We buy by framework tender for public technical colleges and for the apprentice workshops of water and gas utilities.
We need a training and assembly cell: a feeder for greased O-rings and a six-axis collaborative arm that places them, on a wheeled table with a hand-held control.

1. Volume is 2,000 cells a year. The price aim is 30,000 euros a cell, without the arm's control cabinet, which we buy separately.
2. The maker builds light machinery and assembles by hand. Tooling must pay for itself within one year's volume.
3. Rings have a 3.8 mm bore and a 1.9 mm cord, and are tipped in loose and greased. At least 10 a minute must be placed, for an hour without refilling.
4. They go over six upright pins, 2 mm thick and 30 mm apart. Placing repeats within 0.1 mm. The arm never comes down for a missing ring.
5. The arm carries 5 kg over its whole reach, which is at least 800 mm from its base axis. Each joint turns at 180°/s.
6. The tool face is ISO 9409-1-50-4-M6. The foot fits our pedestals: four M8 on a 132 mm circle, two 8 mm pins on a 120 mm circle.
7. The cabinet gives 48 V at 12 A (18 A for moments), a serial bus, 24 V at 4 A, and 12 V at 1 A for the hand control. Workshop air is 0.5 MPa.
8. In use the cell takes at most 1,350 x 1,000 mm of floor. It passes a 900 mm doorway with the hand control off. Its work surface is 900 to 1,050 mm high, and it weighs at most 180 kg.
9. If power fails, no joint of a resting arm turns more than 2°. ISO 10218-1 and ISO/TS 15066 apply.
10. College staff exchange a joint and clean the rings' path with hand tools and no jigs, from a small stock of spares.

The designer's answer:

**Holding 5 kg at arm's length**

1. *Load case.* The links are 425 and 392 mm long. Stretched out with the tool pointing down, the tool axis is 0.92 m ahead of the shoulder. The payload gives 5 x 9.81 x 0.92 = 45 N m. I estimate the arm's own weight at another 55, so the shoulder needs about 100 N m.

2. *Gear.* A planetary gear with 3 arcminutes of backlash moves the tool 800 x 0.00087 = 0.7 mm, seven times the allowance. I take strain wave gears of 100 to 1. At 180°/s the motor then turns at 3,000 rpm.

3. *Two joint sizes.* Base, shoulder and elbow share a large joint (67 N m rated, 150 peak), and the wrists share a small one (7.8 and 28).
   - Six large joints would need one set of spare inner parts, not two. But gear, motor and output bearing weigh 1.17 kg against 0.33, so three at the wrist add 3 x 0.84 x 9.81 x 0.85 = 21 N m at the shoulder.
   - The large motor gives 1.4 N m at 11.5 A, so 2.19 at 18 A. Times 100 and 0.7 efficiency, that is 153 N m. The small one gives 0.25 x 6/3.4 x 100 x 0.7 = 31 N m.
   - One crossed roller bearing, 60 x 90 x 13 in the large joint, takes tilt and thrust together.

4. *Links.* Drawn 6061 tube, 70 mm inside and 76 outside (75 in the forearm), is bonded to turned flanges. At 150 N m the thinner one sees 150,000/9,990 = 15 MPa. Cast links would need more dies, while tube needs only a saw.

5. *Couplings that staff can open.* The bolts stand in one part. Their heads pass keyholes in the other, which twists home, and a flat spanner tightens them from the side. Ten M4 at about 4 kN hold 10 x 4,000 x 0.1 x 0.046 = 184 N m by friction. A shallow recess centres the flange and an M2 screw in a notch clocks it, so no jig is needed.

6. *Housings and the price.* Milled from solid, each large housing starts as a 4.7 kg block (121 x 117 x 122 mm). With 6,000 large housings a year, gravity dies with a sand core should pay (still to be costed), so the housings are cast in A356 and only their faces, seats and holes are machined.

**Wires through a turning joint**

7. A central drive cabinet would send 18 motor leads through the base joint, before any encoder wires. I put a drive board in every joint instead. Only 48 V, its return and a twisted bus pair run on, through a 12 mm way in the large joints and 5.5 mm in the small. The tool's two air hoses run outside the arm.

**Standing still without power**

8. A sprung pin rises into a six-armed star on the motor shaft; a solenoid holds it clear. The star finds the pin within 60° of motor turn, which is 0.6° at the joint. It sits on a tolerance ring that slips at 2.5 N m, or 250 N m at a large joint. That is above the gear's 150 N m peak, so in a normal stop the motors brake first. It is also above the coupling's 184 N m, so before release the ring must slip lower or the coupling hold more. A friction disc brake would hold at any angle, but needs more coil power and axial room.

**Parting greased rings**

9. *Belt, not bowl.* Greased rings cling to each other and to a vibrating bowl. Here a stirrer with soft fingers breaks up the heap, and a trough with 55° flanks leads rings to a belt. A wheel turning against the belt, 2.6 mm above it, rolls back any ring that stands or rides on another. An air-driven knocker shakes the hopper when the queue stays empty.

10. *Track.* A ring is 7.6 mm across and 1.9 high. The covered track is 8.4 x 2.6 mm, so two fit neither abreast (15.2) nor stacked (3.8).

11. *One ring at a time.* A rubber-tipped gate holds the queue. The belt carries one ring into a floorless shuttle, which slides it 20 mm sideways onto a steel plate. One light beam along the stroke sees the ring at both places. The arm is released only with the beam broken and the shuttle's switch at "out".

**From plate to pin**

12. A suction cup would have to seal on a greasy 1.9 mm cord, and the pin would run into it. I use a hollow mandrel, 4.1 mm outside and 2.6 inside. It enters the ring, passes down over the pin and draws back, and the nose strips the ring off. Low pressure holds it out with 8 N, so it yields if it misses; full pressure draws it in with 33 N.

**One table for everything**

13. *Arm at the back, near the middle.* The farthest pin is 605 mm from the base axis. From the right rear corner it would be over 1,000 mm, out of reach.

14. *Frame.* A welded frame needs a fixture and machining after welding. Sawn 80 x 80 profile needs neither, and its slots take most fittings. Nine slabs of 90 mm make the 810 mm top. The arm stands on a 10 mm steel plate, whose four nuts each see 150/0.15/2 = 500 N, or 670 N when the arm leans diagonally. The slab's lips are only 2 mm thick and yield at about 2 kN a nut, so these screws get a limited torque. Even at 2 kN, friction holds only 4 x 2,000 x 0.15 x 0.112 = 134 N m of twist, under the base joint's 150: the plate needs dowels or more nuts.

**Making**

- Foot, housings, elbow: gravity die-cast A356, then machined.
- Flanges, hubs, shafts, mandrel: turned. Hubs and shafts are 42CrMo4; the shafts' running seats are hardened and ground.
- Joint lids and pendant shells: injection-moulded PC-ABS with 1° of draft on the shells.
- Feeder plates and blocks: milled aluminium or acetal. Sheet brackets: laser-cut.
- Bought: gears, motors, bearings, cylinders, valves, sensors, screen, castors.

**Assembly and service**

1. Bolt up the frame, lay the slabs, slide in the slot nuts.
2. Build each joint from the output end: ring gear, then hub, bearing and flexspline as one group.
3. Lower the motor shaft from the lid's end through a hatch, so the wave generator enters last. Add stator, brake, encoders and board.
4. Couple the arm from the foot outward, plug in the harnesses, close the lids.
5. Build the feeder on its bed and mount it. Add controller, pendant and pin fixture, connect the air, teach the points.
6. For cleaning, the hopper lifts off after one thumb screw, and the hopper block after three screws, once the knocker above it is taken off its post and strut. With the hopper off and the clamp loosened and swung aside, the guide lifts off after four screws.

**Check against the brief**

- *Price and tooling payback:* not costed; parts, labour and tools must be priced before release. Two joint sizes, cast housings, tube links and sawn profile serve it, but the stronger shoulder and wrist 1 will make the two sizes four.
- *Ten rings a minute:* to be tested. The shuttle needs 0.4 s of each 6 s; how well greased rings part is the open risk.
- *An hour's filling:* met by estimate. About 240 cm³ at 0.17 cm³ a loose ring is 1,400 rings, against 600.
- *Pins:* met, six of 2 mm, 30 mm apart.
- *Repeating within 0.1 mm:* to be tested.
- *No pick without a ring:* missed. Beam and switch must agree, but grease on a fibre's tip would pass for a ring. A second beam, across the pick place alone, must be clear before each stroke and broken after it, or the arm is not released.
- *5 kg over the whole reach:* missed.
  - The shoulder holds it without time limit only to an estimated 680 mm; beyond that it uses peak torque for moments.
  - Wrist 1 sees 5 x 9.81 x 0.141 = 6.9 N m at its worst angle from a payload centred on the tool face, and the wrist's own weight takes it past 7.8.
  - Payload and tool flange weigh about 50 N. A force sensor for 50 N would have nothing left for acceleration, so this one measures to 200.
  - The shoulder needs a gear and motor rated above 100 N m and wrist 1 a larger gear, each chosen with the weight it adds. The stock grows to five kinds of joint.
- *Reach:* met, 919 mm against 800, with the mandrel upright on the table.
- *180°/s:* met joint by joint: the motors are wound for 3,000 and 5,000 rpm, and need 3,000. Three large joints at rated torque and full speed need 630 W before losses, or 735 with 100 N m at the shoulder, against 576, so the controller must share the power.
- *Tool face, foot, supplies:* met for the tool face (four M6 on 50 mm), the foot (four M8 on 132 mm, two 8 mm pins on 120), air and 12 V (10/12 = 0.83 A). The 24 V isn't shown: two stalled gear motors take 2 A and small loads about 0.5, leaving 1.5 for the belt motor's 2.2 A driver, whose draw must be worked out.
- *Floor space:* met, 1,216 x 884 mm of 1,350 x 1,000 with the pendant hung up. At work the elbow leans out about 20 mm behind, where the arm's plug needs room too; 116 mm is left for both.
- *Doorway:* met at 824 mm of 900, with pendant off, arm folded and its cable unplugged.
- *Height:* met, 970 mm (900 to 1,050).
- *Mass:* about 150 kg of 180 by estimate, to be weighed.
- *Power failure:* to be tested. The pin catches within 0.6°, and at full stretch the tolerance ring may slip 0.6 x 100/(250 - 100) = 0.4° further, 1.0° in all. A star with three arms would give 1.2 + 0.8 = 2.0°, right at the limit.
- *Safety standards:* to be tested. The pendant lacks the three-position enabling switch of ISO 10218-1 and must get one, unless safety-rated limits are shown to replace it (ISO/TS 15066). A risk assessment must settle how the arm is kept from pressing a hand on the pins.
- *Service:* met, with hand tools. The clamp post is screwed on from under the bed, but stands 2 mm clear of the guide, which lifts past it. With its upper end 6 mm further right it would overhang the guide by 4 mm: the feeder would have to come off the table, and its pick point be taught again. The stock is four kinds of joint, as the wrist housings differ in their necks. The guide returns on dowels; the hopper block has only its screws, with 0.25 mm of play a side. The outside hoses allow the cell's cycle, not whole turns of the joints.

**Next**

The model that follows has neither the second beam nor the stronger shoulder and wrist 1 yet, and all three steps hold up its release.

1. Cut the power at full stretch, at rest and at full speed: six arms leave the pin half the time to rise between them that three would, and the arm that it catches takes up nearly twice the star's swing.
2. Find the new beam's way past the shuttle, and try it with greased tips.
3. Pick the stronger parts for 5 kg; redo weights, couplings and plate nuts.

design.py (build123d, millimetres) builds the pieces and their assembly, and ends with product, the parts list, where each made piece names the folder of its shop programs. Its other words: bodies: what moves as one, the first standing still; joins: how the copies of a body hold; joints: a tree, each at 0 in the pose drawn; stops: copies that meet at the end of a range; couples: gears, screws, belts and cables; springs: their two ends; cables: drawn only; order: each copy with the way it comes from, and how far; show: about six seconds of the product at work; yearly: how many are made in a year; spec: the ratings, loads, sizes and flows of such a product; drives: what moves each axis; tools: tool points with their payload; tolerances: datums, sizes and fits that matter, by piece. Part 1 of 6:

FILE: design.py
"""O-ring feeder cell: a six-axis collaborative arm with a pick tool, a belt feeder, its controller and a teach pendant on a profile stand."""
import functools
from collections import namedtuple
from itertools import accumulate
from math import acos, asin, atan2, cos, degrees, hypot, pi, radians, sin, tan
from types import SimpleNamespace as Sizes

from build123d import *


# ---------------------------------------------------------------- arm
SHOULDER_HEIGHT, UPPER_ARM, FOREARM = 162.5, 425, 392.2
SHOULDER_OFFSET, ELBOW_OFFSET, WRIST_1_OFFSET, WRIST_2_OFFSET, TOOL_OFFSET = 137.8, 131.2, 126.7, 99.7, 99.6
BASE_X, BASE_Y = -25, 315
SWING, LEAN, DROOP, SOCKET_TURN = 7.5, 3, 29, 65
SLANT = 21  # of the seam between housing and lid
PILOT = 2.5  # depth of the recess that centres a keyhole flange
PORT_RING = 7  # thickness of the tapped ring behind it
BAND = 1.5  # thickness of the flat rubber rings
SLIDE_BAND = 0.8  # room for the PTFE ring under them
FIT, EASY, GLUE = 0.015, 0.05, 0.025  # play a side: of a spigot, of a keyhole flange in its recess, of a bonded seat
PRESS, GRIP = 0.005, 0.025  # interference a side: of a bearing ring, of a soft or springy ring
STRETCH, LIP = 0.75, 0.15  # a side: how far the flat rings and the seals' lips are under their seats
TIGHT = 0.02  # how far a pressed dowel's hole is reamed under size
BOND = 0.1  # glue line between a drawn tube and its end flange
NIP = 0.15  # the output bearing stands proud of its seats by more than its width's tolerance, so that the screws squeeze its rings
SHIM, WAVE_WASHER = 0.2, 0.6  # friction shim under the flexspline, fitted height of the bearings' preload washer
LEAD_IN = 0.5
DRAFT = 1  # of mouldings
LID_WALL, LID_LIP, LID_LIP_HEIGHT, GASKET, GASKET_FITTED = 2, 1.5, 4.5, 2, 1.35
LID_PAD = Sizes(angle=135, width=17, top=87, proud=0.6)  # the raised field on a wrist lid's skirt

# Keyhole couplings: outer radius, width of the rubber ring, flange, gap for the bolt heads, bolts and their washers, twist, angle of the alignment screw
BIG = Sizes(r=54.5, ring=12, flange=6, gap=4.5, bolts=10, m=4, bolt=14, washer=0.8, bolt_r=46, eye=9, twist=12, open_r=41, align=80)
MID = Sizes(r=50, ring=12, flange=6, gap=4.5, bolts=10, m=4, bolt=14, washer=0.8, bolt_r=42, eye=9, twist=12, open_r=37, align=98)
SLIM = Sizes(r=37.5, ring=7.5, flange=4, gap=3, bolts=8, m=3, bolt=10, washer=0.5, bolt_r=31, eye=7.2, twist=14, open_r=26.5, align=9)
ALIGN = Sizes(m=2, length=6, sunk=0.7, notch=1.8)  # the alignment screw, its axis below the rim, and the depth of its notch there

# Side-entry plugs, each with a shape of its own; those of the harness pass the wire sleeves beside the other plug's wires. long: socket and mated pair
LARGE_SUPPLY = Sizes(poles=2, pitch=5, w=10.2, h=5.2, long=(9, 16), hole=1.6, amps=20)
LARGE_PHASES = Sizes(poles=3, pitch=4, w=13.2, h=5.2, long=(9, 16), hole=1.6, amps=20)
SMALL_SUPPLY = Sizes(poles=2, pitch=2.2, w=4.8, h=2, long=(6, 7.5), hole=1, amps=6.5)
SMALL_PHASES = Sizes(poles=3, pitch=2.2, w=7, h=2, long=(6, 7.5), hole=1, amps=6.5)
BUS = Sizes(poles=2, pitch=1.25, w=4.2, h=2.4, long=(4.5, 5.5), hole=0.6, amps=1)
SOCKET_WALL, WIRE_BEND = 0.5, 6.5

# Joint modules. z runs from the output face to the lid, and the neck points along +x.
LARGE = Sizes(
    name="Large", end=BIG, r=58.5, axis=75.4, seam=112, top=144.4, blend=8, crown=450, tilt=5, edge=9, taper=3,
    wall=4, floor=26, barrel_r=46.5, post=0, post_r=48.5, post_m=4, pin_r=47, star_r=44.5, wire_r=50.5, wire=24, board_r=53, inlet=(-36, 7),
    cross=(60, 90, 13), cross_pitch=74.2, clamp_r=48.25, clamp=4, clamp_screws=16, clamp_screw=12, out_seal=(70, 78, 5), hub=3, dish=(19, 4),
    m=4, flange_screws=(16, 24.5, 20), dowel=(4, 10, 17.5), tube=(16, 13), wire_way=12,
    gear=25, spline=(85, 10), spline_screws=(12, 37.5, 18), teeth_d=63.5, cup=21.8, boss=(40, 20, 5.3), cup_screws=(8, 15, 16), washer=3,
    hatch=64, front_flange=3, front_screws=(4, 36.5, 10), front_m=3,
    in_seal=(24, 32, 4), bearing=(25, 37, 7), bearing_name="6805", nose=22, flats=20.5, clip=(21, 1.2), tail=23, tube_bearing=(15, 21, 4),
    stator=(85, 63, 13), heads=5.5, rim=2.2, rotor=51, code_r=(21, 17), plate_r=26,
    supply=LARGE_SUPPLY, phases=LARGE_PHASES, core=1.8, amps=18,
    rated=67, peak=150)
SMALL = Sizes(
    name="Small", end=SLIM, r=38.5, axis=53.6, seam=78.5, top=112, blend=5, crown=300, tilt=0, edge=7, taper=1.2,
    wall=3.5, floor=21, barrel_r=28.5, post=60, post_r=31, post_m=3, pin_r=29.5, star_r=27.2, wire_r=32, wire=20, board_r=34.5, inlet=(-20, 1),
    cross=(30, 55, 10), cross_pitch=42.1, clamp_r=31, clamp=3, clamp_screws=8, clamp_screw=8, out_seal=(40, 47, 4), hub=2, dish=(7.5, 3),
    m=3, flange_screws=(6, 11.5, 16), dowel=(2.5, 8, 12.3), tube=(9, 6), wire_way=5.5,
    gear=14, spline=(50, 6), spline_screws=(6, 22, 12), teeth_d=35.6, cup=18.5, boss=(23, 11, 3), cup_screws=(6, 8.5, 12), washer=2,
    hatch=36, front_flange=2.2, front_screws=(3, 20.8, 8), front_m=2.5,
    in_seal=(16, 22, 3), bearing=(17, 26, 5), bearing_name="6803", nose=15, flats=13.5, clip=(14.3, 1), tail=15, tube_bearing=(8, 12, 3.5),
    stator=(50, 35, 8), heads=4, rim=1.6, rotor=26, code_r=(15, 11), plate_r=15,
    supply=SMALL_SUPPLY, phases=SMALL_PHASES, core=1.4, amps=6,
    rated=7.8, peak=28)
SHIELD, STAR, FRICTION_RING, CODE_RING, READER, AIR_GAP, BOARD, PLATE = 3, 2, 2.1, 6.4, 1, 0.5, 1.6, 1  # thicknesses under the lid
STANDOFFS = (15, 8, 5)  # shield to board, board to cover plate, cover plate to lid
CODE_HUB, PLATE_GAP = 4, 1.5  # wall of an encoder ring's hub, and the room all round it in the cover plate's hole
STATIC_SEAL = Sizes(cord=1.5, depth=1.2, width=2, land=1.2)  # the front shield's O-ring and its groove
UNDERCUT = 0.2  # depth of the grinding wheel's run-outs on the motor shaft
STAR_HUB, STAR_ARM = 3.5, (7, 3)  # wall of the brake star's hub; width of an arm at root and tip
PIN_D, PIN_STEM, PIN_CATCH, PIN_COLLAR, PIN_TOP, BRAKE_STROKE = 5, 18, 10, 4.5, 10, 2  # brake pin
BRAKE_SPRING = Sizes(outer=4.2, wire=0.25, coils=7, free=11.5, fitted=6)  # 0.3 N with the pin up, 0.5 N with it down
SOLENOID_D, SOLENOID_H, TUBE_FLAT = 9, 13, 0.3
KEY_SIDE = 140  # where a housing's rim is low, so that a key reaches the set screws
for j in (LARGE, SMALL):  # heights along the axis, from the output face
    j.room_r = j.r - j.wall
    j.cross_z = j.end.ring
    j.face_z = j.cross_z + NIP
    j.cup_z = j.cross_z + j.cross[2] + j.hub
    j.spline_z = j.cup_z + j.cup
    j.bulkhead_z = j.spline_z + j.spline[1]
    j.cam_z = j.bulkhead_z - 0.3
    j.seal_z = j.cam_z + 1
    j.front_z = j.seal_z + j.in_seal[2] + 1.1
    j.motor_floor = j.front_z + j.bearing[2] - 1
    j.ledge_z = j.motor_floor - j.front_flange
    j.stack_z = j.motor_floor + 1 + j.heads
    j.deck = j.stack_z + j.stator[2] + j.heads + j.bearing[2] - 3.5
    j.shield_z = j.deck + SHIELD
    j.rear_z = j.shield_z + 2 - WAVE_WASHER - j.bearing[2]
    j.star_z = j.shield_z + PIN_COLLAR + 0.5
    j.code_z = j.star_z + FRICTION_RING
    j.board_z = j.shield_z + STANDOFFS[0]
    j.board_top = j.board_z + BOARD
    j.plate_z = j.board_top + STANDOFFS[1]
    j.lid_z = j.plate_z + PLATE + STANDOFFS[2]
    j.pin = j.post + 60
    j.star_bore = j.tail + 1
    j.tube_bearing_z = j.code_z + CODE_RING - j.tube_bearing[2]
LARGE_NECK, WRIST_1_NECK, WRIST_2_NECK, WRIST_3_NECK = SHOULDER_OFFSET - LARGE.axis, 54, WRIST_1_OFFSET - SMALL.axis, WRIST_2_OFFSET - SMALL.axis
ELBOW_OUT, ELBOW_BACK, ELBOW_WALL = 60, ELBOW_OFFSET - LARGE.axis, 4
UPPER_TUBE = Sizes(r=38, bore=35, flare=40, length=UPPER_ARM - 2 * LARGE_NECK, ends=(BIG, BIG))
FORE_TUBE = Sizes(r=37.5, bore=35, flare=38, length=FOREARM - ELBOW_OUT - WRIST_1_NECK, ends=(MID, SLIM), throat=24, spigot=20)
FLARE_BLEND = (5, 12)  # length and radius of the hollow curve in which a flare runs out on its tube
FOOT = Sizes(r=74.5, height=SHOULDER_HEIGHT - LARGE.axis, skirt=16, bolt_r=66, seat=20.5, pocket=16, pin_r=60, pin_slot=(10, 8), pin_depth=10, socket_z=30, socket_face=66)
TOOL_END = Sizes(length=TOOL_OFFSET - SMALL.axis, body=39, web=14, sensor=(52, 18, 34), screw_r=22, hub_r=10, board=(25, 9), board_screw=14, socket_z=-22, seam=-9)
SOCKET_LEAD, SENSOR_LEAD = 2.5, -4  # where they leave the tool board
SENSOR_PILOT, SENSOR_DOWEL = (10, 2), (4, 8)
ISO_FACE = Sizes(d=63, bolt_r=25, recess=31.5, depth=6)  # ISO 9409-1-50-4-M6
ARM_PLATE = Sizes(size=(190, 176, 10), screws=(166, 150))
STRAPS = (95, 150, 195)  # two ties and the orange band, along the forearm tube
HOLDER = Sizes(turn=125, foot=34, length=30, eye=11, body=21, lug=13, neck=13, knob=(23, 12), reach=45)  # the hose clamp; eye and reach: from the tube

# ---------------------------------------------------------------- pick tool, from the tool face outward
PICK = Sizes(disc=10, holder_d=30, holder=46, barrel_d=15, barrel=42, nose_d=38, nose=85, stroke=15, tip=13, mandrel=70, port=17, stud=12, notch=(5.5, 1.5))
PEN_PORT, PEN_FLAT, STUD_SEAL = 36, 6, (12.2, 15.5, 1.5)  # the rod end's port and its flat; the sealing ring under the cap end
THROTTLE = Sizes(thread=3, d=9, out=8, mouth=17, height=26)  # the elbow speed controllers on all cylinder ports
HOSE, TIE = 4, (0.8, 2.5)  # the air hoses; thickness and width of the ties round each pair
RING = (3.8, 1.9)  # the O-ring that is fed: bore and cord
RING_D = RING[0] + 2 * RING[1]

# ---------------------------------------------------------------- stand
TOP, TOP_W, TOP_D = 970, 1200, 810
SLAB = Sizes(w=90, h=60, pitch=30, lip=2, inner=16, deep=9, count=9)
POST = Sizes(w=80, pitch=40, lip=4.5, inner=20, deep=12.2, core=6.8, centre=10.2)
SLOT = 8
FRAME_W, FLOOR_GAP, END_CAP = 1000, 100, 3
LEG_X, LEG_Y = (FRAME_W - POST.w) / 2, (TOP_D - POST.w) / 2
RAIL_Z, LOW_Z = TOP - SLAB.h - POST.w / 2, FLOOR_GAP + POST.w / 2
LEG_L, CROSS_L, SIDE_L, BEARER_L = RAIL_Z - LOW_Z, FRAME_W - 2 * POST.w, TOP_D - 2 * POST.w, TOP_D - 2 * END_CAP
SLAB_SCREW_X = LEG_X - POST.pitch / 2
GUSSET = Sizes(leg=80, width=78, thick=9, web=58, screw=69)
GUARD = Sizes(leg=30, thick=8)
HANDLE = Sizes(span=130, height=54, d=17, x=503, y=390)
CASTOR = Sizes(d=75, width=25, height=96, trail=30, x=365)

# ---------------------------------------------------------------- feeder, in the top's coordinates
SUB_PLATE = Sizes(x=(-154, 281), y=(-325, -55), z=(0, 15))
BED = Sizes(x=(-144, 276), y=(-305, -62), z=(15, 25))
BED_SCREWS = [(-70, -240), (-70, -90), (250, -210), (250, -120)]
BELT = Sizes(y=-140, top=110, width=20, thick=1, head=-105, tail=138, roller_r=8, crown=0.2)
ROLLER_Z = BELT.top - BELT.thick - BELT.roller_r
CHEEK = Sizes(x=(-115, 154), z=(25, 110.3), front=(-174, -166), rear=(-128, -120), feet=(-95, -35, 45, 135), caps=(-72, 22, 116, 38), windows=((-66, 64), (88, 100)), window_z=(38, 84), dowels=(-84, 8), slide=(-75, 126), ties=(-25, 100))
ROLLER_BEARING = (5, 11, 5)  # 685
ROLLER_PLAY = 0.4  # the front seats are deeper than their bearings, so that the tie screws don't load the balls
MOTOR = Sizes(x=2, z=58, side=42.3, length=48, pitch=31)
CORD = Sizes(y=-157, d=2, r=7)  # round drive belt and its pitch radius
GUIDE = Sizes(x=(-124, 30), top=122, track=8.4, height=2.6, lug=(-88, -102), skirt=106, dowel=(4, 16), dowel_slot=(6, 8.5))  # two rings pass neither abreast nor one on the other
HOPPER_BLOCK = Sizes(x=(30, 128), y=(-195, -92), top=125, apron=85, deck=134)
HOPPER = Sizes(x=74, top_r=46, foot_r=39, height=81, wall=2.5, outlet=26, boss=(35, 12), screw_z=4, lid_r=51, lid_wall=3, skirt=8)
TROUGH = Sizes(rim=0.6, slope=55, corner=4, r=29)  # its steep flanks lead the rings down to a strip of belt one ring wide
WHEEL = Sizes(d=18.2, bore=19, beyond=7, rpm=300)  # the stripper wheel, and how far it reaches beyond the belt's middle
WHEEL.z = BELT.top + GUIDE.height + WHEEL.d / 2
STIRRER = Sizes(x=76.5, z=136.5, d=13.6, bore=14, stem=8, beyond=13, rpm=30, cord=3,
                fingers=((0, 45, 45), (-9, 31, -45), (9, 31, -45)))  # each: from the belt's middle, length, angle
GEAR_MOTOR = Sizes(d=37, gears=22, can=(34.5, 30.8), offset=7, shaft=(6, 21), flat=(5.5, 12), boss=(12, 6), screw_r=15.5, plate=4, sunk=0.6, dowel=(4, 10))  # its screws are sunk so that they enter 2.6 of the 3 allowed
NEST = Sizes(x=-101, y=-120, stroke=20, z=115.8, width=12, play=0.1, reach=11, pocket=8.2, relief=1, tail=11, table=(-112, -78), thick=2, screws=(-92, -83))
NEST.face = NEST.x + RING_D / 2 - 0.4  # the nested ring stands proud of the shuttle into a relief in the guide, so no two edges shear it or the next
NEST.axis, NEST.floor = NEST.face - NEST.width / 2, BELT.top - 0.1
BEAM = Sizes(x=NEST.x - RING_D / 2 + 0.7, z=BELT.top + 0.9, clear=1.5, thread=(8, 6), sleeve=1)  # the fibres' beam, which a seated ring's rear cord breaks; the heads' thread in and out of the guide
GATE = Sizes(x=-2, deck=137, stroke=5, reach=3, squeeze=0.3)  # the cylinder's end stop limits the squeeze on a ring
PAD = (6, 2)  # self-adhesive rubber pad
GATE.pin = GATE.deck - GATE.reach - GATE.stroke - PAD[1] - (BELT.top + RING[1] - GATE.squeeze)
KNOCKER = Sizes(x=145, z=161, slant=40, high=(-20, 18), deep=(-46, 15), length=80, stroke=10, end=28, grooves=(6, -1), post_y=(-125, -115), speed=500,
                nose=((-14, -4), (-46, -34), (0, 41)), needles=(14, 25, 36), table=((19, 24), (-40, 2), (-90, -10)), end_plate=(-28, 27, 6), rod=18, stud=(5, 6), strut=3)
COMPACT = Sizes(side=25, pitch=15.5, dead=22, end=8, m=5, stud=10, grooves=(-3, 3))  # compact cylinders, 12 bore
PISTON = 6  # length of the cylinders' pistons, which carry a magnet
END_SWITCH = Sizes(d=4, length=20, eye=6, sunk=2.4, rib=2.6, lead=2.5, screw=(2, 4))  # for the cylinders' 4 mm round grooves; eye: from its tip to where it senses
VALVES = Sizes(x=230, y=-272, size=(56, 62, 32), cover=6, stations=(-19, -8, 3, 14), valve=(46, 10, 14), knob_z=68)
REGULATOR = Sizes(x=188, y=-86, size=(44, 40, 116), gauge=(25, 16), knob=(18, 48), knob_z=56)
FITTING = (15, 26)  # for the 8 mm air hoses
TERMINALS = Sizes(x=168, y=-265, w=54, h=90, foot=24, thick=3, window=(28, 18), window_z=29)
POLES = {"belt motor": 4, "stripper motor": 1, "stirrer motor": 1, "dump valve": 1, "knocker switches": 2, "shuttle switches": 2, "gate switches": 2, "ring sensors": 2,
         "0 V": 3, "24 V": 2, "spare": 2, "valve coils": 8}  # of the terminal block, from the left; those of each supply rail are bridged
TERMINAL = Sizes(pitch=3.5, row=9, decks=(18, 30), entry=2.4)  # two poles a slice, one above the other, each with an entry on either side
JUNCTION = Sizes(x=-122, y=-262, size=(30, 50, 34))
SADDLES = (-8, 36, 84)
LOOM_Y, LOOM_Z = -288, 42
AMPLIFIER = Sizes(x=7, z=104, size=(44, 36, 26))
EYE = Sizes(x=-46, z=165, depth=34, lens=(14, 12), screws=(-11, 5), screw_z=-7, standoff=30, thick=3,  # the sensor that looks down on the queue
            side=((-20, -12, -3), (12, -12, -2), (12, 0), (20, 8, -2), (20, 17, -2), (-3, 22, -4), (-20, 2, -4)))
STAGE = Sizes(rail=(-84, -22), z=116, high=11, thick=7, screws=(-78, -28), carriage=(-62, -38), carriage_z=(94, 124), face=-187)  # the slide that sets the queue's length
CLAMP = Sizes(x=-101, y=-156, thick=8, foot=(-142, -126), post=(-136, -126), top=144, arm=7, screw=-131, dowel=-138.5)  # holds the guide's free end down
CLAMP.pivot = sum(CLAMP.post) / 2

# ---------------------------------------------------------------- controller, pendant, things on the top
CASE = Sizes(x=464, y=-370, w=190, h=98, depth=246, wall=3, panel=2, foot=3, inset=6, foot_y=(10, 220), foot_w=220, screw_x=102)
PANEL = Sizes(x=12, z=7, size=(118, 72), cutout=(106, 62), switch=(-74, -3))
LOGIC, DRIVER = (100, 90, 66), (34, 86, 56)  # the units in the case
PENDANT = Sizes(x=-326, z=876, w=300, h=231, shoulder=86, crest=90, depth=36, front=14, wall=3, screen=(262, 164), screen_z=-14, stop=(-26, 90), power=(19, 90), bumper=6, hook=70, hook_w=120)
PENDANT_LIP, TERMINAL_STRIP = (1.3, 2, 0.35), (76, 14, 12)  # the lip's width, height and play
HOOK = Sizes(drop=15, foot=12, thick=4, play=0.4, screw_x=50)  # on the pendant's back
BUMPER_GAP = 20  # for the cable
HANGER = Sizes(w=140, thick=2, offset=14, low=878, step=916, high=946, ear=12, notch=PENDANT.hook_w + 1)
PENDANT_LIFT = HANGER.ear + 20  # lifted so far, the hook is clear of the ears
FIXTURE = Sizes(x=-364, y=-150, size=(100, 84, 8), pitch=30, pin=(2, 55), screw_x=41)
FIXTURE_HEAD = (4, 2)  # of a pin, caught between the plate and the top
CUP = Sizes(x=-452, y=330, r=32, h=98, wall=2.5, shoulder=12)
SLEEVE = Sizes(x=-512, y=150, r=16, wall=5, length=110)

PITCH = {2: 0.4, 2.5: 0.45, 3: 0.5, 4: 0.7, 5: 0.8, 6: 1, 8: 1.25, 12: 1.75}
CLEAR = {2.5: 2.9, 3: 3.4, 4: 4.5, 5: 5.5, 6: 6.6, 8: 9}
UP, DOWN = (Align.CENTER, Align.CENTER, Align.MIN), (Align.CENTER, Align.CENTER, Align.MAX)
FLIP = Rot(180, 0, 0)
TO_X, FROM_X, TO_Y, FROM_Y = Rot(0, 90, 0), Rot(0, -90, 0), Rot(-90, 0, 0), Rot(90, 0, 0)  # turn +z to +x, -x, +y, -y


# ================================================================ features
Bore = namedtuple("Bore", "at d depth kind through pitch sink", defaults=(0, None))  # at: the mouth, +z out of the piece


def drilled(places, d, depth, sink=None, through=True):
    """sink: a counterbore (diameter, depth), or a countersink (diameter, 0)."""
    return [Bore(p, d, depth, "drill", through, 0, sink) for p in places]


def reamed(places, d, depth, through=False):
    return [Bore(p, d, depth, "ream", through) for p in places]


def tapped(places, d, depth, through=False, pitch=None):
    return [Bore(p, d, depth, "tap", through, pitch or PITCH[d]) for p in places]


def drill(holes):
    """Cuts the holes into the piece that is being built. A blind thread or reamed hole has its pilot hole below it."""
    tools = []
    for h in holes:
        r, end = h.d / 2, h.depth + 0.5 * h.through
        mouth = [(r, 0.2)] if not h.sink else [(h.sink[0] / 2, 0.2), (h.sink[0] / 2, -h.sink[1]), (r, -(h.sink[1] or h.sink[0] / 2 - r))]
        pilot, more = {"tap": (r - h.pitch / 2, 1.6 * h.pitch), "ream": (r - 0.1, 0.6), "drill": (r, 0)}[h.kind]
        floor = [(pilot, -end), (pilot, -end - more), (0, -end - more)] if more and not h.through else [(0, -end)]
        section = Face(Wire.make_polygon([(x, 0, z) for x, z in [(0, 0.2), *mouth, (r, -end), *floor]]))
        tools.append(h.at * Solid.revolve(section, 360, Axis.Z))
    add(tools, mode=Mode.SUBTRACT)


def outline(points):
    """A face through (x, y) corners. A third number breaks that corner: a chamfer if positive, a radius if negative."""
    with BuildSketch() as face:
        with BuildLine():
            Polyline(*[p[:2] for p in points], close=True)
        make_face()
        for x, y, size in (p for p in points if len(p) == 3):
            corner = face.vertices().sort_by_distance((x, y, 0))[0]
            if size > 0:
                chamfer(corner, size)
            else:
                fillet(corner, -size)
    return face.sketch


def spin(profile, mode=Mode.ADD):
    """Revolves (radius, z) corners about z."""
    revolve(Plane.XZ * outline(profile), Axis.Z, mode=mode)


def sleeve(inner, outer, low, high, mode=Mode.ADD):
    spin([(inner, low), (outer, low), (outer, high), (inner, high)], mode)


def block(x, y, z, corner=0, mode=Mode.ADD):
    """A block between pairs of coordinates; corner rounds its upright edges."""
    corners = [(a, b, -corner) if corner else (a, b) for a, b in ((x[0], y[0]), (x[1], y[0]), (x[1], y[1]), (x[0], y[1]))]
    extrude(Plane.XY.offset(z[0]) * outline(corners), z[1] - z[0], dir=(0, 0, 1), mode=mode)


def hexagon(flats, low, high, mode=Mode.ADD):
    with BuildSketch(Plane.XY.offset(low)) as face:
        RegularPolygon(flats / 2, 6, major_radius=False)
    extrude(face.sketch, high - low, mode=mode)


def polar(r, angle, z=0):
    return Rot(0, 0, angle) * Pos(r, 0, z)


def circle_of(count, r, z=0, start=0, turn=Location()):
    return [polar(r, start + 360 * k / count, z) * turn for k in range(count)]


def grid_of(dx, dy, z=0):
    return [Pos(x * dx / 2, y * dy / 2, z) for x in (-1, 1) for y in (-1, 1)]


def make_ring(inner_d, outer_d, height):
    with BuildPart() as ring:
        sleeve(inner_d / 2, outer_d / 2, 0, height)
    return ring.part


# ================================================================ couplings
def port(j, neck):
    """The face of a housing's neck, +z pointing out."""
    return Pos(neck, 0, j.axis) * TO_X


def coupling_bolts(c, z):
    return circle_of(c.bolts, c.bolt_r, z, 0 if c is MID else 180 / c.bolts)


def port_holes(c, face):
    return tapped([face * p for p in coupling_bolts(c, -PILOT)], c.m, PORT_RING, through=True)


def alignment_at(c):
    return polar(c.r, c.align, -ALIGN.sunk) * TO_X


def alignment_holes(c):
    """The screw is set flush with thread lock in the flange's edge, and its end stands in a notch of the rim: it clocks the coupling, which can't twist back."""
    return tapped([alignment_at(c) * Pos(0, 0, -BAND)], ALIGN.m, ALIGN.length - BAND + 2 * PITCH[ALIGN.m])


def alignment_notch(c, face=Location()):
    """Both ends of its floor."""
    return [face * polar(r, c.align, -ALIGN.notch) for r in (c.r + ALIGN.m, c.r - BAND - 0.5)]


def notch_rim(c, face=Location()):
    with Locations(face * polar(c.r, c.align, -ALIGN.notch)):
        Box(2 * BAND + 1, ALIGN.m, ALIGN.notch + 1, align=UP, mode=Mode.SUBTRACT)


def port_recess(c, face):
    """Centring recess and cable opening in a face that takes a keyhole flange."""
    r = c.r - BAND
    with BuildPart() as recess:
        spin([(0, 1), (r + 0.3, 1), (r + 0.3, 0), (r, -0.3), (r, -PILOT), (c.open_r, -PILOT), (c.open_r, -PILOT - PORT_RING - 0.1), (0, -PILOT - PORT_RING - 0.1)])
    add(face * recess.part, mode=Mode.SUBTRACT)
    notch_rim(c, face)


def keyholes(c):
    """Eyes that pass the bolts' heads and washers, the slots that the flange is twisted home in, and the thread for the alignment screw."""
    with BuildSketch(Plane.XY.offset(-PILOT)) as holes:
        with Locations(*[Rot(*p.orientation) for p in coupling_bolts(c, 0)]):
            SlotArc(Edge.make_circle(c.bolt_r, start_angle=0, end_angle=c.twist), CLEAR[c.m])
            with Locations(polar(c.bolt_r, c.twist)):
                Circle(c.eye / 2)
    extrude(holes.sketch, c.flange, mode=Mode.SUBTRACT)
    drill(alignment_holes(c))


def make_coupling_bolt(c):
    with BuildPart() as bolt:
        add(Pos(0, 0, c.washer) * make_screw("ISO4017", c.m, c.bolt))
        sleeve(0, c.m, 0, c.washer)
    return bolt.part


def flat_ring_sizes(c):
    return 2 * (c.r - BAND - EASY - STRETCH), 2 * c.r, c.ring - 0.3


def make_flat_ring(c):
    return make_ring(*flat_ring_sizes(c))


def slide_ring_sizes(j):
    return 2 * (j.end.r - BAND - SLIDE_BAND - GRIP), 2 * (j.end.r - BAND - EASY - GRIP), j.clamp


def make_slide_ring(j):
    return make_ring(*slide_ring_sizes(j))


# ================================================================ housings and lids
def seam(j, lift=0):
    return Plane(Pos(0, 0, j.seam) * Rot(0, -SLANT, 0)).offset(lift)


def posts(j, z):
    return circle_of(3, j.post_r, z, j.post)


def housing_body(j, neck, stock=0):
    """The barrel and its neck, blended; stock is what the foundry leaves on the three faces."""
    with BuildPart() as body:
        with BuildSketch(Plane.XZ.rotated((0, 0, 180))):
            with BuildLine():
                Polyline((j.r, j.axis), (j.r, j.top + 10), (0, j.top + 10), (0, 0), (j.end.r, 0), (j.end.r, j.end.ring))
                TangentArc((j.r, j.axis), (j.end.r, j.end.ring), tangent=(0, -1))
            make_face()
        revolve(axis=Axis.Z)
        with BuildSketch(Plane(port(j, 0))):
            Circle(j.end.r)
        extrude(amount=neck + 20)
        fillet(body.edges().filter_by(GeomType.BSPLINE), j.blend)
        split(bisect_by=seam(j, stock), keep=Keep.BOTTOM)
        split(bisect_by=Plane.YZ.offset(neck + stock), keep=Keep.BOTTOM)
        split(bisect_by=Plane.XY.offset(j.face_z - stock))
    return body.part


def housing_room(j, neck, stock=0):
    """The hollow between outer wall and motor barrel, which runs on into the neck; ribs and posts cross it"""
    with BuildPart() as room:
        spin([(0, j.floor), (j.end.r + 0.4 * (j.r - j.end.r) - j.wall, j.floor), (j.room_r, j.axis - 12), (j.room_r, j.top + 15), (0, j.top + 15)])
        with BuildSketch(Plane(port(j, 0))):
            Circle(j.end.r - j.wall)
        extrude(amount=neck - PILOT - PORT_RING)
        split(bisect_by=Plane.XY.offset(j.floor))
        with BuildSketch():  # motor barrel, three posts for the end shield and one for the brake pin
            Circle(j.barrel_r)
            for angle in (j.post, j.post + 120, j.post + 240, j.pin):
                reach = j.r + 12 if angle else j.post_r + j.post_m
                with Locations(polar(reach / 2, angle)):
                    Rectangle(reach, (PIN_D if angle == j.pin else j.post_m) + 4.5)
        extrude(amount=j.deck + stock, mode=Mode.SUBTRACT)
        with BuildSketch():  # ribs
            with Locations(*[polar(j.r / 2, angle) for angle in (90, 150, 180, 210, 240, 270)]):
                Rectangle(j.r + 2, 3.2)
        extrude(amount=j.seam - j.r * tan(radians(SLANT)) - 3, mode=Mode.SUBTRACT)
    return room.part


def housing_bores(j):
    """Steps (radius, floor) from the output end, and from the lid's end. The last is the hatch in the bulkhead, which passes the wave generator"""
    gear = [(j.cross[1] / 2, j.cross_z + j.cross[2]), (j.spline[0] / 2 + 0.5, j.spline_z), (j.spline[0] / 2, j.bulkhead_z), (j.teeth_d / 2 + 1, j.bulkhead_z + 0.6)]
    motor = [(j.stator[0] / 2 + GLUE, j.stack_z), (j.stator[0] / 2 - j.rim / 2, j.ledge_z), (j.hatch / 2, j.bulkhead_z)]
    return gear, motor


def front_screws(j, z):
    return circle_of(*j.front_screws[:2], z, 180 / j.spline_screws[0])


def housing_holes(j, neck):
    count, r, _ = j.spline_screws
    return [*tapped(circle_of(j.clamp_screws, j.clamp_r, j.face_z, 22.5, FLIP), 3, j.clamp_screw - j.clamp + 1),
            *tapped(circle_of(count, r, j.bulkhead_z, 0, FLIP), j.m, j.ledge_z - j.bulkhead_z, through=True),
            *tapped(front_screws(j, j.ledge_z), j.front_m, j.ledge_z - j.bulkhead_z, through=True),
            *tapped(posts(j, j.deck), j.post_m, 7.1),
            *reamed([polar(j.pin_r, j.pin, j.deck)], PIN_D, PIN_STEM + BRAKE_SPRING.fitted - SHIELD - 0.6),
            *port_holes(j.end, port(j, neck))]


def make_housing(j, neck):
    gear, motor = housing_bores(j)
    with BuildPart() as housing:
        add(housing_body(j, neck))
        sleeve(0, j.room_r - 0.4, j.axis, j.deck)
        add(housing_room(j, neck), mode=Mode.SUBTRACT)
        for steps, mouth, way in ((gear, j.face_z, 1), (motor, j.deck, -1)):
            for k, (r, floor) in enumerate(steps):
                lead_in = [(r + 0.4, mouth), (r, mouth + 0.4 * way)] if k in (0, 2) else [(r, mouth)]
                spin([(0, mouth), *lead_in, (r, floor), (0, floor)], Mode.SUBTRACT)
                mouth = floor
        with Locations(polar(j.barrel_r - 1.5, -j.wire, j.deck)):  # notch for the motor's leads
            Box(8, 10, j.deck - j.stack_z - j.stator[2], align=DOWN, mode=Mode.SUBTRACT)
        port_recess(j.end, port(j, neck))
        drill(housing_holes(j, neck))
    return housing.part


def lid_dome(j, wall=0):
    """The lid's crowned body, or the room inside it."""
    with BuildPart() as dome:
        for lift in (-8, 64):
            r = j.r + 0.2 - wall - j.taper * lift / 32
            with BuildSketch(Pos(0, 0, lift) * seam(j).location):
                Ellipse(r / cos(radians(SLANT)), r)
        loft(ruled=True)
        with Locations((j.crown * sin(radians(j.tilt)), 0, j.top - j.crown * cos(radians(j.tilt)))):
            Sphere(j.crown - wall, rotation=(90, 0, 0), mode=Mode.INTERSECT)
        fillet(dome.faces().filter_by(GeomType.SPHERE).edges(), j.edge - wall)
    return dome.part


def lid_scallops(j, grow):
    """The three screw recesses, open to the rim; grown by a wall they are the bosses behind them."""
    with BuildPart() as scallops:
        with BuildSketch(Plane.XY.offset(j.lid_z + LID_WALL - grow)):
            with Locations(*[p * Pos(8, 0) for p in posts(j, 0)]):
                SlotCenterToCenter(16, 6.6 + 1.6 * grow)
        extrude(amount=16, taper=-2)
        if j is LARGE and not grow:  # where the rim is highest, the floor rises with it
            split(bisect_by=seam(j, GASKET_FITTED + LID_LIP))
    return scallops.part


def lid_pad(j):
    with BuildPart() as pad:
        with BuildSketch(polar(j.r, LID_PAD.angle, LID_PAD.top)):
            Rectangle(12, LID_PAD.width)
        extrude(amount=-30, taper=-1)
        add(lid_dome(j, -LID_PAD.proud), mode=Mode.INTERSECT)
    return pad.part


def lid_outside(j):
    with BuildPart() as outside:
        for lift, r in ((GASKET_FITTED, j.r + LID_LIP), (LID_LIP_HEIGHT, j.r + LID_LIP - 0.15)):
            with BuildSketch(Pos(0, 0, lift / cos(radians(SLANT))) * seam(j).location):
                Ellipse(r / cos(radians(SLANT)), r)
        loft(ruled=True)
        add(lid_dome(j))
        if j is SMALL:
            add(lid_pad(j))
        split(bisect_by=seam(j, GASKET_FITTED))
        add(lid_scallops(j, 0), mode=Mode.SUBTRACT)
        drill(drilled(posts(j, j.lid_z + LID_WALL), CLEAR[3], LID_WALL, through=False))
    return outside.part


def lid_room(j):
    with BuildPart() as room:
        add(lid_dome(j, LID_WALL))
        add(lid_scallops(j, LID_WALL), mode=Mode.SUBTRACT)
    return room.part


def make_lid(j):
    with BuildPart() as lid:
        add(lid_outside(j))
        add(lid_room(j), mode=Mode.SUBTRACT)
    return lid.part


def make_gasket(j):
    with BuildPart() as gasket:
        with BuildSketch():
            Ellipse(j.r / cos(radians(SLANT)), j.r)
            Ellipse((j.room_r + 0.6) / cos(radians(SLANT)), j.room_r + 0.6, mode=Mode.SUBTRACT)
        extrude(amount=GASKET)
    return gasket.part


# ================================================================ output side of a joint
def flange_screws(j, z):
    return circle_of(*j.flange_screws[:2], z, 0, FLIP)


def cup_screws(j, z):
    return circle_of(*j.cup_screws[:2], z, 30 if j is SMALL else 0)


def dowel_at(j, z):
    return polar(j.dowel[2], 30 if j is SMALL else 22.5, z)


def output_flange_profile(j):
    rim, back, hole, seat = j.end.r - BAND - EASY, j.end.flange - PILOT, j.tube[1] / 2 + 0.5, j.cross[0] / 2 - FIT
    return [(j.dish[0], -PILOT, LEAD_IN), (rim, -PILOT, LEAD_IN), (rim, back, 0.3), (j.out_seal[0] / 2, back), (j.out_seal[0] / 2, j.cross_z, LEAD_IN), (seat, j.cross_z),
            (seat, j.cross_z + 2 - NIP, LEAD_IN), (hole, j.cross_z + 2 - NIP), (hole, j.dish[1] - PILOT, 0.8), (j.dish[0], j.dish[1] - PILOT)]


def output_flange_holes(j):
    return [*drilled(flange_screws(j, -PILOT), CLEAR[j.m], j.cross_z + 2 + PILOT, (1.5 * j.m + 1.5, j.m + 0.5)),
            *reamed([dowel_at(j, -PILOT) * FLIP], j.dowel[0], j.cross_z + 2 + PILOT, through=True)]


def make_output_flange(j):
    with BuildPart() as flange:
        spin(output_flange_profile(j))
        keyholes(j.end)
        drill(output_flange_holes(j))
    return flange.part


def output_hub_profile(j):
    low, seat, shoulder, spigot, tube = j.cross_z + 2, j.cross[0] / 2, j.cross_z + j.cross[2], j.boss[1] / 2 - FIT, j.tube[0] / 2 + GLUE
    high = j.cup_z + j.boss[2] + j.washer
    return [(j.tube[1] / 2, low, LEAD_IN), (seat, low, LEAD_IN), (seat, shoulder), (seat + 4, shoulder), (seat + 4, j.cup_z - 0.6), (j.boss[0] / 2, j.cup_z - 0.6), (j.boss[0] / 2, j.cup_z - SHIM),
            (spigot, j.cup_z - SHIM), (spigot, high, 0.3), (tube, high, 0.3), (tube, low + 6), (j.tube[1] / 2, low + 6)]


def output_hub_holes(j):
    low = j.cross_z + 2
    return [*tapped([*flange_screws(j, low), *(p * FLIP for p in cup_screws(j, low))], j.m, j.cup_z - SHIM - low, through=True),
            *reamed([dowel_at(j, low) * FLIP], j.dowel[0] - TIGHT, j.dowel[1] / 2)]


def make_output_hub(j):
    """Of quenched and tempered bar, about 30 HRC: its shoulder carries the whole preload of the flange screws, which are of class 12.9."""
    with BuildPart() as hub:
        spin(output_hub_profile(j))
        drill(output_hub_holes(j))
    return hub.part


def clamp_screws(j):
    return circle_of(j.clamp_screws, j.clamp_r, j.cross_z - j.clamp, 22.5, FLIP)


def clamp_ring_profile(j):
    low, r = j.cross_z - j.clamp, j.end.r - BAND - SLIDE_BAND
    return [(j.out_seal[1] / 2, low, 0.3), (r, low, 0.3), (r, j.cross_z), (j.out_seal[1] / 2, j.cross_z)]


def clamp_ring_holes(j):
    return drilled(clamp_screws(j), CLEAR[3], j.clamp, (6.72, 0))


def make_clamp_ring(j):
    with BuildPart() as ring:
        spin(clamp_ring_profile(j))
        drill(clamp_ring_holes(j))
    return ring.part


def make_cup_washer(j):
    with BuildPart() as washer:
        sleeve(j.boss[1] / 2 + 0.15, j.boss[0] / 2 + 0.5, 0, j.washer)
        drill(drilled(cup_screws(j, j.washer), CLEAR[j.m], j.washer))
    return washer.part


def make_friction_shim(j):
    """Diamond-coated; with it the cup screws carry the gear's momentary peak."""
    with BuildPart() as shim:
        sleeve(j.boss[1] / 2 + 0.15, j.boss[0] / 2, -SHIM, 0)
        drill(drilled(cup_screws(j, 0), CLEAR[j.m], SHIM))
    return shim.part


def wire_sleeve_sizes(j):
    return j.wire_way, j.tube[1] - 2 * GLUE, round(j.plate_z + PLATE + 0.5 + PILOT - j.dish[1], 1)


def make_wire_sleeve(j):
    """Lines the wires' way from the flange to above the cover plate, so that they twist against no metal edge."""
    return make_ring(*wire_sleeve_sizes(j))


def cable_tube_profile(j):
    inner, outer, journal, low, step = j.tube[1] / 2, j.tube[0] / 2, j.tube_bearing[0] / 2 - PRESS, j.cross_z + 8, j.tube_bearing_z - 1
    return [(inner, low), (outer, low, 0.3), (outer, step), (journal, step), (journal, j.plate_z, 0.3), (inner, j.plate_z)]


def cable_tube_flat(j):
    """What is cut away for the output ring's set screw: its plan, and the height where it begins."""
    return polar(j.tube_bearing[0] / 2 - TUBE_FLAT + 3, 0) * outline([(-3, -8), (3, -8), (3, 8), (-3, 8)]), j.plate_z - 5


def make_cable_tube(j):
    plan, low = cable_tube_flat(j)
    with BuildPart() as tube:
        spin(cable_tube_profile(j))
        extrude(Pos(0, 0, low) * plan, j.plate_z - low, dir=(0, 0, 1), mode=Mode.SUBTRACT)
    return tube.part


def make_cross_ring(j, outer):
    """One ring of the crossed roller bearing; the rollers are a ridge on the outer one."""
    d, od, b = j.cross
    track, edge, v = j.cross_pitch / 2 + (0.25 if outer else -0.1), (od if outer else d) / 2, 0.27 * b
    with BuildPart() as ring:
        spin([(track, 0), (edge, 0, 0.5), (edge, b, 0.5), (track, b), (track, b / 2 + v), (track - v, b / 2), (track, b / 2 - v)])
    return ring.part


def make_lip_seal(d, od, b):
    with BuildPart() as seal:
        spin([(d / 2 + 0.6, 0), (od / 2 + GRIP, 0), (od / 2 + GRIP, b), (od / 2 - 1, b), (od / 2 - 1, 1), (d / 2 + 1.3, 1), (d / 2 + 0.9, b - 0.7), (d / 2 - LIP, b - 0.7), (d / 2 - LIP, b - 1.3)])
    return seal.part


# ================================================================ gear and motor
def make_circular_spline(j):
    with BuildPart() as ring:  # the 202 fine teeth are drawn as a smooth bore
        spin([(0.501 * j.teeth_d, 0), (j.spline[0] / 2, 0, 0.5), (j.spline[0] / 2, j.spline[1], 0.5), (0.501 * j.teeth_d, j.spline[1])])
        drill(drilled(circle_of(*j.spline_screws[:2], j.spline[1]), j.m + 0.5, j.spline[1]))
    return ring.part


def make_flexspline(j):
    r, boss, bore, high, wall = 0.4965 * j.teeth_d, j.boss[0] / 2, j.boss[1] / 2, j.cup + j.spline[1], 0.5
    with BuildPart() as cup:
        spin([(bore, 0), (boss, 0), (boss, 0.4), (r - 0.3, 0.4, -2), (r - 0.3, j.cup - 0.5), (r, j.cup), (r, high), (r - 0.3 - wall, high), (r - 0.3 - wall, 0.4 + wall, -1.5),
              (boss, 0.4 + wall), (boss, j.boss[2]), (bore, j.boss[2])])
        drill(drilled(cup_screws(j, j.boss[2]), j.m + 0.5, j.boss[2]))
        chamfer(cup.edges().filter_by(GeomType.CIRCLE).filter_by(lambda e: abs(e.radius - bore) < 0.01), 0.3)
    return cup.part


def make_wave_generator(j):
    width, ball, track = j.cam_z - j.spline_z, 0.07 * j.teeth_d, 0.41 * j.teeth_d
    with BuildPart() as cam:
        Cylinder(0.4965 * j.teeth_d - 0.9, width, align=UP)
        sleeve(track - 0.4 * ball, track + 0.4 * ball, 0, width / 2, Mode.SUBTRACT)
        with Locations(*circle_of(23, track, width / 2)):  # balls of the thin bearing
            Cylinder(ball / 2, ball)
        with BuildSketch():  # the bore has two flats
            Circle(j.nose / 2)
            Rectangle(j.nose + 1, j.flats + 0.06, mode=Mode.INTERSECT)
        extrude(amount=width, mode=Mode.SUBTRACT)
        sleeve(j.nose / 2 - 0.1, j.nose / 2 + 0.1, width - 0.3, width, Mode.SUBTRACT)  # clears the corner of the shaft's shoulder
    return cam.part


def make_stator(j):
    outer, inner, stack = j.stator[0] / 2, j.stator[1] / 2, j.stator[2]
    with BuildPart() as stator:
        sleeve(inner, outer, 0, stack)
        with Locations(*circle_of(18, (inner + outer - j.rim) / 2 + 0.4)):
            Box(outer - inner - j.rim - 2, inner / 5, stack, align=UP, mode=Mode.SUBTRACT)
    return stator.part


def make_winding(j):
    outer, inner, stack = j.stator[0] / 2, j.stator[1] / 2, j.stator[2]
    with BuildPart() as winding:
        for root, end in ((0, -j.heads), (stack, stack + j.heads)):
            spin([(inner + 1, root), (outer - j.rim, root), (outer - j.rim, end, 1), (inner + 1, end, 1)])
        with Locations(*circle_of(18, (inner + outer - j.rim) / 2 + 0.4)):
            Box(outer - inner - j.rim - 2.2, inner / 5 - 0.2, stack, align=UP)
    return winding.part


def make_rotor(j):
    outer = j.stator[1] / 2 - 0.6
    with BuildPart() as rotor:
        spin([(j.rotor / 2, -2, 0.4), (outer, -2), (outer, j.stator[2] + 2), (j.rotor / 2, j.stator[2] + 2)])
        with Locations(*circle_of(20, outer, -2)):  # gaps between the magnets
            Box(4, 0.6, j.stator[2] + 4, align=UP, mode=Mode.SUBTRACT)
    return rotor.part


def shaft_ends(j):
    return j.spline_z - j.clip[1] - 1.7, j.code_z + CODE_RING


def shaft_seats(j):
    """What is ground, as (radius, from, to): the seal's track, the front journal, the rotor's seat, the rear journal and the brake's seat.
    The front bearing passes over the track without touching it."""
    journal = j.bearing[0] / 2 + PRESS
    return [(j.in_seal[0] / 2, j.cam_z, j.front_z - LEAD_IN), (journal, j.front_z - LEAD_IN, j.front_z + j.bearing[2]), (j.rotor / 2 - GLUE, j.stack_z - 2, j.stack_z + j.stator[2] + 2),
            (journal, j.rear_z, j.star_z), (j.tail / 2 - FIT, j.star_z, shaft_ends(j)[1])]


def shaft_undercuts(j):
    """Run-outs at the seats' shoulders, as (radius, from, to): two in front of the rotor's collar and two behind it."""
    seats, width = shaft_seats(j), j.bearing[2] / 5
    return [*((r - UNDERCUT, end - width, end) for r, _, end in seats[:2]), *((r - UNDERCUT, start, start + width) for r, start, _ in seats[2:4])]


def motor_shaft_profile(j, stock=0):
    """stock: what the lathe leaves on the seats."""
    (low, high), pocket = shaft_ends(j), j.tube_bearing[1] / 2 - PRESS
    nose, collar, bore = j.nose / 2 - FIT, j.bearing[0] / 2 + 1.4, j.tube[0] / 2 + 0.75
    (track, _, step), (journal, _, front), (rotor, seat, back), _, (tail, _, _) = ((r + stock, start, end) for r, start, end in shaft_seats(j))
    return [(bore, low), (nose, low, LEAD_IN), (nose, j.cam_z), (track, j.cam_z, 0.3 + stock), (track, step), (journal, j.front_z), (journal, front), (collar, front), (collar, front + 0.6, -0.5),
            (j.rotor / 2 + 1.5, front + 0.6), (j.rotor / 2 + 1.5, seat), (rotor, seat), (rotor, back, LEAD_IN + stock), (collar, back, -0.5), (collar, j.rear_z), (journal, j.rear_z), (journal, j.star_z, 0.3 + stock),
            (tail, j.star_z), (tail, high, LEAD_IN + stock), (pocket, high, 0.3), (pocket, j.tube_bearing_z), (bore, j.tube_bearing_z)]


def make_motor_shaft(j):
    """Induction-hardened from the track of the seal's lip to the seat on which the brake's tolerance ring slips, and plunge-ground"""
    with BuildPart() as shaft:
        spin(motor_shaft_profile(j))
        for r, start, end in shaft_undercuts(j):
            sleeve(r, r + 2 * UNDERCUT, start, end, Mode.SUBTRACT)
        sleeve(j.clip[0] / 2, j.nose, j.spline_z - j.clip[1] - 0.1, j.spline_z, Mode.SUBTRACT)  # DIN 471 groove
        for side in (-1, 1):  # flats that drive the wave generator
            block((-j.nose, j.nose), (side * j.flats / 2, side * j.nose), (shaft_ends(j)[0], j.cam_z), mode=Mode.SUBTRACT)
    return shaft.part


def front_shield_profile(j):
    """The front bearing goes in from the motor's side and the lip seal from the gear's, each against the web between them."""
    spigot, rim, seat, seal = j.hatch / 2 - PRESS, (j.stator[0] - j.rim) / 2 - 0.15, j.bearing[1] / 2 - PRESS, j.in_seal[1] / 2
    web, relief = j.seal_z + j.in_seal[2], j.front_z - 0.3
    return [(seal, j.seal_z, 0.3), (spigot, j.seal_z, LEAD_IN), (spigot, j.ledge_z), (rim, j.ledge_z), (rim, j.motor_floor), (seat, j.motor_floor, 0.4), (seat, j.front_z),
            (seat - 1.5, j.front_z), (seat - 1.5, relief), (seal - 1, relief), (seal - 1, web), (seal, web)]


def front_shield_groove(j):
    top = j.ledge_z - STATIC_SEAL.land
    return j.hatch / 2 - STATIC_SEAL.depth, top - STATIC_SEAL.width, top

def front_shield_holes(j):
    return drilled(front_screws(j, j.motor_floor), CLEAR[j.front_m], j.front_flange, (2.24 * j.front_m, 0))


def make_front_shield(j):
    """It comes with the motor shaft and closes the hatch behind the wave generator."""
    root, low, high = front_shield_groove(j)
    with BuildPart() as shield:
        spin(front_shield_profile(j))
        sleeve(root, j.hatch / 2, low, high, Mode.SUBTRACT)
        drill(front_shield_holes(j))
    return shield.part


def make_hatch_seal(j):
    return make_o_ring(j.hatch - STATIC_SEAL.depth - STATIC_SEAL.cord, STATIC_SEAL.cord)


def make_bearing_ring(size, outer):
    """One ring of a ball bearing; the balls are a ridge on the outer one"""
    d, od, b = size
    track, edge, v = d / 2 + 0.16 * (od - d) + 0.1 * outer, (od if outer else d) / 2, 0.08 * (od - d)
    with BuildPart() as ring:
        spin([(track, 0), (edge, 0, 0.3), (edge, b, 0.3), (track, b), (track, b / 2 + v), (track - v, b / 2), (track, b / 2 - v)])
    return ring.part


def make_circlip(j):
    with BuildPart() as clip:
        sleeve(j.clip[0] / 2, j.clip[0] / 2 + 2.6, 0, j.clip[1])
        block((-1, 1), (0, j.nose), (0, j.clip[1]), mode=Mode.SUBTRACT)
    return clip.part


def end_shield_profile(j):
    """The rear bearing slides in its seat. The wave washer pushes it harder than the gear's peak thrust (120 N, wrists 40), and is solid after 0.2 of the encoder's 0.5 gap."""
    seat, spigot, high, rim = j.bearing[1] / 2 + PRESS, j.stator[0] / 2, j.rear_z + j.bearing[2] + WAVE_WASHER, j.post_r + j.post_m + 0.5
    return [(seat, j.deck - 1.5, 0.4), (spigot, j.deck - 1.5, 0.4), (spigot, j.deck),
            (rim, j.deck), (rim, j.shield_z), (seat + 3, j.shield_z), (seat + 3, high + 1.5, LEAD_IN), (seat - 1.8, high + 1.5), (seat - 1.8, high), (seat, high)]


def winding_relief(j):
    return j.bearing[1] / 2 + 3, j.stator[0] / 2 - 1.3, j.deck - 1.5, j.deck + 0.5


def end_shield_plan(j):
    """A disc with an ear over each post; the wires pass between the ears."""
    with BuildSketch() as plan:
        Circle(j.barrel_r)
        with Locations(*posts(j, 0), polar(j.post_r, j.pin)):
            Rectangle(24, 2 * j.post_m + 3)
        fillet(plan.vertices().filter_by(lambda v: hypot(v.X, v.Y) < j.barrel_r + 0.1), 3.5)
    return plan.sketch


def end_shield_holes(j):
    return [*drilled(posts(j, j.shield_z), CLEAR[j.post_m], SHIELD), *drilled([polar(j.pin_r, j.pin, j.shield_z)], PIN_D + 0.5, SHIELD)]


def make_end_shield(j):
    with BuildPart() as shield:
        spin(end_shield_profile(j))
        sleeve(*winding_relief(j), Mode.SUBTRACT)
        extrude(end_shield_plan(j), j.top, mode=Mode.INTERSECT)
        drill(end_shield_holes(j))
    return shield.part


# ================================================================ brake, encoders and board
def make_brake_star(j):
    """When the pin catches it at speed, the rotor slips on in the tolerance ring, and the hardened, tapered arm takes up the star's own swing as a leaf spring."""
    hub, (root, tip) = j.star_bore / 2 + STAR_HUB, STAR_ARM
    half = [(0, root / 2), (hub - 1, root / 2), (j.star_r, tip / 2)]
    arm = outline([(x, -y) for x, y in half] + half[::-1])
    with BuildPart() as star:
        with BuildSketch() as plan:
            Circle(hub)
            add([place * arm for place in circle_of(6, 0, 0, j.pin + 30)])
            fillet(plan.vertices().filter_by(lambda v: abs(hypot(v.X, v.Y) - hub) < 0.01 and abs(v.Y) > 0.01), 3)
        extrude(amount=STAR)
        drill(drilled([Pos(0, 0, STAR)], j.star_bore, STAR))
    return star.part


def brake_pin_profile(stock=0):
    stem, catch = PIN_D / 2 - 0.04 + stock, PIN_CATCH / 2
    return [(0, -PIN_STEM), (stem, -PIN_STEM, 0.3), (stem, 0, -0.4), (catch, 0), (catch, PIN_COLLAR, 0.2), (1.5, PIN_COLLAR, -0.5), (1.5, PIN_TOP, 0.3), (0, PIN_TOP)]


def make_brake_pin():
    with BuildPart() as pin:
        spin(brake_pin_profile())
    return pin.part


def make_solenoid():
    with BuildPart() as case:
        sleeve(1.1, SOLENOID_D / 2, 0, SOLENOID_H)
        sleeve(0, 2.6, 3, 8 + BRAKE_STROKE, Mode.SUBTRACT)
    return case.part


def make_plunger():
    """Its tail stands out of the solenoid: pressing it frees the joint by hand."""
    with BuildPart() as plunger:
        sleeve(0, 1, PIN_TOP - STANDOFFS[0] - BOARD, SOLENOID_H)
        sleeve(0, 2.5, 3, 8)
    return plunger.part


def make_code_ring(bore, r, nose=0):
    """A magnet ring on a hub with a set screw; the track faces +z. The nose stands on the tube bearing and sets the air gap."""
    with BuildPart() as ring:
        spin([(bore / 2, 0), (bore / 2 + CODE_HUB, 0), (bore / 2 + CODE_HUB, CODE_RING - 1.4), (r, CODE_RING - 1.4), (r, CODE_RING), (bore / 2, CODE_RING)])
        sleeve(bore / 2, bore / 2 + 0.6, 0, CODE_RING + nose)
        with Locations(Pos(0, 0, 2.4) * TO_X):
            Cylinder(1.5, r, align=UP, mode=Mode.SUBTRACT)
    return ring.part


def make_output_ring(j):
    return make_code_ring(j.tube_bearing[0] + 0.01, j.code_r[1], BOARD + 2 * (READER + AIR_GAP))


def readers(j):
    """The motor's reader under the board and the output's on top of it."""
    return [polar(j.code_r[0] - 2, 180, j.board_z) * FLIP, polar(j.code_r[1] - 2, 90, j.board_top)]


def make_reader():
    with BuildPart() as reader:
        Box(5, 5, READER, align=UP)
    return reader.part


def drive_board_blank(j):
    with BuildPart() as board:
        with BuildSketch():
            Circle(j.board_r)
            with Locations(polar(j.wire_r + 2, j.wire), polar(j.wire_r + 2, -j.wire)):  # ways for the wires
                Circle(5.5, mode=Mode.SUBTRACT)
            Circle(j.tube_bearing[0] / 2 + 1.5, mode=Mode.SUBTRACT)
        extrude(amount=BOARD)
        drill([*drilled(posts(j, BOARD), 3.2, BOARD), *drilled([polar(j.pin_r, j.pin, BOARD)], 2.6, BOARD)])
    return board.part


def make_drive_board(j):
    with BuildPart() as board:
        add(drive_board_blank(j))
        for p, plug in ((j.phases, motor_plug_at(j)), *((j.supply, supply_plug_at(end)) for end in harness_ends(j))):
            drill(drilled([Pos(0, 0, -j.board_z) * plug * pin for pin in socket_pins(p)], p.hole, BOARD))
    return board.part


def socket_pins(p):
    return [Pos(p.long[0] / 2 - p.long[1], p.pitch * (n - (p.poles - 1) / 2)) for n in range(p.poles)]


def plug_section(p):
    """Both corners of one side are cut off as its key. The wires leave at x = 0 toward +x, and the board is at z = 0."""
    low, high = SOCKET_WALL, SOCKET_WALL + p.h
    return Plane.YZ * outline([(-p.w / 2, low), (p.w / 2, low, p.h / 3), (p.w / 2, high, p.h / 3), (-p.w / 2, high)])


def make_plug(p):
    with BuildPart() as plug:  # its friction lock lies inside the socket
        extrude(plug_section(p), p.long[1] - 1.5, dir=(-1, 0, 0))
    return plug.part


def socket_plan(p):
    return (-p.long[1], p.long[0] - p.long[1]), (-p.w / 2 - SOCKET_WALL, p.w / 2 + SOCKET_WALL)


def make_socket(p):
    with BuildPart() as socket:
        block(*socket_plan(p), (0, p.h + 2 * SOCKET_WALL))
        add(make_plug(p), mode=Mode.SUBTRACT)
    return socket.part


def harness_ends(j):
    """Where the harnesses from the cable tube and from the neck meet their plugs."""
    return [Pos(*j.inlet, j.board_top) * Rot(0, 0, -90), polar(j.wire_r - WIRE_BEND, j.wire, j.board_top)]


def motor_plug_at(j):
    return polar(j.wire_r - WIRE_BEND, -j.wire, j.board_top)


def supply_plug_at(end):
    return end * Pos(0, -BUS.w / 2 - SOCKET_WALL - 0.25)


def bus_plug_at(end, j):
    return end * Pos(0, j.supply.w / 2 + SOCKET_WALL + 0.25)


def make_cover_plate(j):
    """The output ring's hub turns free in its hole, at any height of standoffs and board."""
    with BuildPart() as plate:
        with BuildSketch():
            Circle(j.plate_r)
            with Locations(*circle_of(3, j.post_r / 2, 0, j.post)):
                SlotCenterToCenter(j.post_r, 6.6)
            Circle(j.tube_bearing[0] / 2 + CODE_HUB + PLATE_GAP, mode=Mode.SUBTRACT)
        extrude(amount=PLATE)
        drill(drilled(posts(j, PLATE), CLEAR[3], PLATE))
    return plate.part


def make_standoff(length, stud_m, stud, depth):
    with BuildPart() as standoff:
        hexagon(stud_m / 2 + 4, 0, length)
        Cylinder(stud_m / 2, stud, align=DOWN)
        sleeve(0, 1.5, length - depth, length, Mode.SUBTRACT)
    return standoff.part


# ================================================================ foot, tubes, elbow
def foot_profile():
    low, pilot = -FOOT.height, BIG.r - BAND
    return [(53, low, 1), (FOOT.r, low, LEAD_IN), (FOOT.r, low + FOOT.skirt, -40), (BIG.r, -2), (BIG.r, 0), (pilot, 0, 0.3), (pilot, -PILOT), (BIG.open_r, -PILOT, LEAD_IN),
            (BIG.open_r, -PILOT - PORT_RING), (50, -PILOT - PORT_RING)]


def foot_bolts():
    return circle_of(4, FOOT.bolt_r, FOOT.seat - FOOT.height, 45)


FOOT_SOCKET = Pos(0, FOOT.socket_face, FOOT.socket_z - FOOT.height) * TO_Y


def foot_holes():
    return [*port_holes(BIG, Location()), *drilled(foot_bolts(), 8.5, FOOT.seat), *reamed([polar(FOOT.pin_r, 0, -FOOT.height) * FLIP], FOOT.pin_slot[1], FOOT.pin_depth),
            *tapped([FOOT_SOCKET], 16, 16, through=True, pitch=1.5)]


def foot_pin_slot():
    """One pin locates the foot in a reamed hole; the other only clocks it, in this slot"""
    with BuildSketch(polar(FOOT.pin_r, 180, -FOOT.height)) as slot:
        SlotOverall(*FOOT.pin_slot)
    return slot.sketch


def make_foot():
    with BuildPart() as foot:
        spin(foot_profile())
        with BuildSketch(*[p * Pos(10, 0) for p in foot_bolts()]):  # bolt pockets
            SlotCenterToCenter(20, FOOT.pocket)
        extrude(amount=FOOT.height, mode=Mode.SUBTRACT)
        with Locations(FOOT_SOCKET):  # spot face for the connector
            Cylinder(13, 15, align=UP, mode=Mode.SUBTRACT)
        extrude(foot_pin_slot(), FOOT.pin_depth, mode=Mode.SUBTRACT)
        notch_rim(BIG)
        drill(foot_holes())
    return foot.part


def bolt_groove(c):
    """Root radius and both flanks of the groove that the bolt heads lie in."""
    return c.bolt_r - c.m - 0.5, c.flange - PILOT, c.flange - PILOT + c.gap


def tube_end(c):
    """Keyhole flange, groove and seat of the rubber ring, from the end face inward."""
    seat, (root, near, far) = c.r - BAND - EASY, bolt_groove(c)
    return [(seat, -PILOT, LEAD_IN), (seat, near), (root, near), (root, far), (seat, far), (seat, c.ring)]


def flare_profile(tube):
    """A flared end flange; the drawn tube is bonded into its socket, against a shoulder."""
    c, socket, bore, (run, blend) = tube.ends[0], tube.r + BOND, tube.r - 4, FLARE_BLEND
    return [(bore, -PILOT, LEAD_IN), *tube_end(c), (c.r, c.ring), (c.r, c.ring + 4, -4), (socket + 0.9, tube.flare - run, -blend), (socket + 0.9, tube.flare), (socket, tube.flare, 0.3),
            (socket, c.ring), (bore, c.ring)]
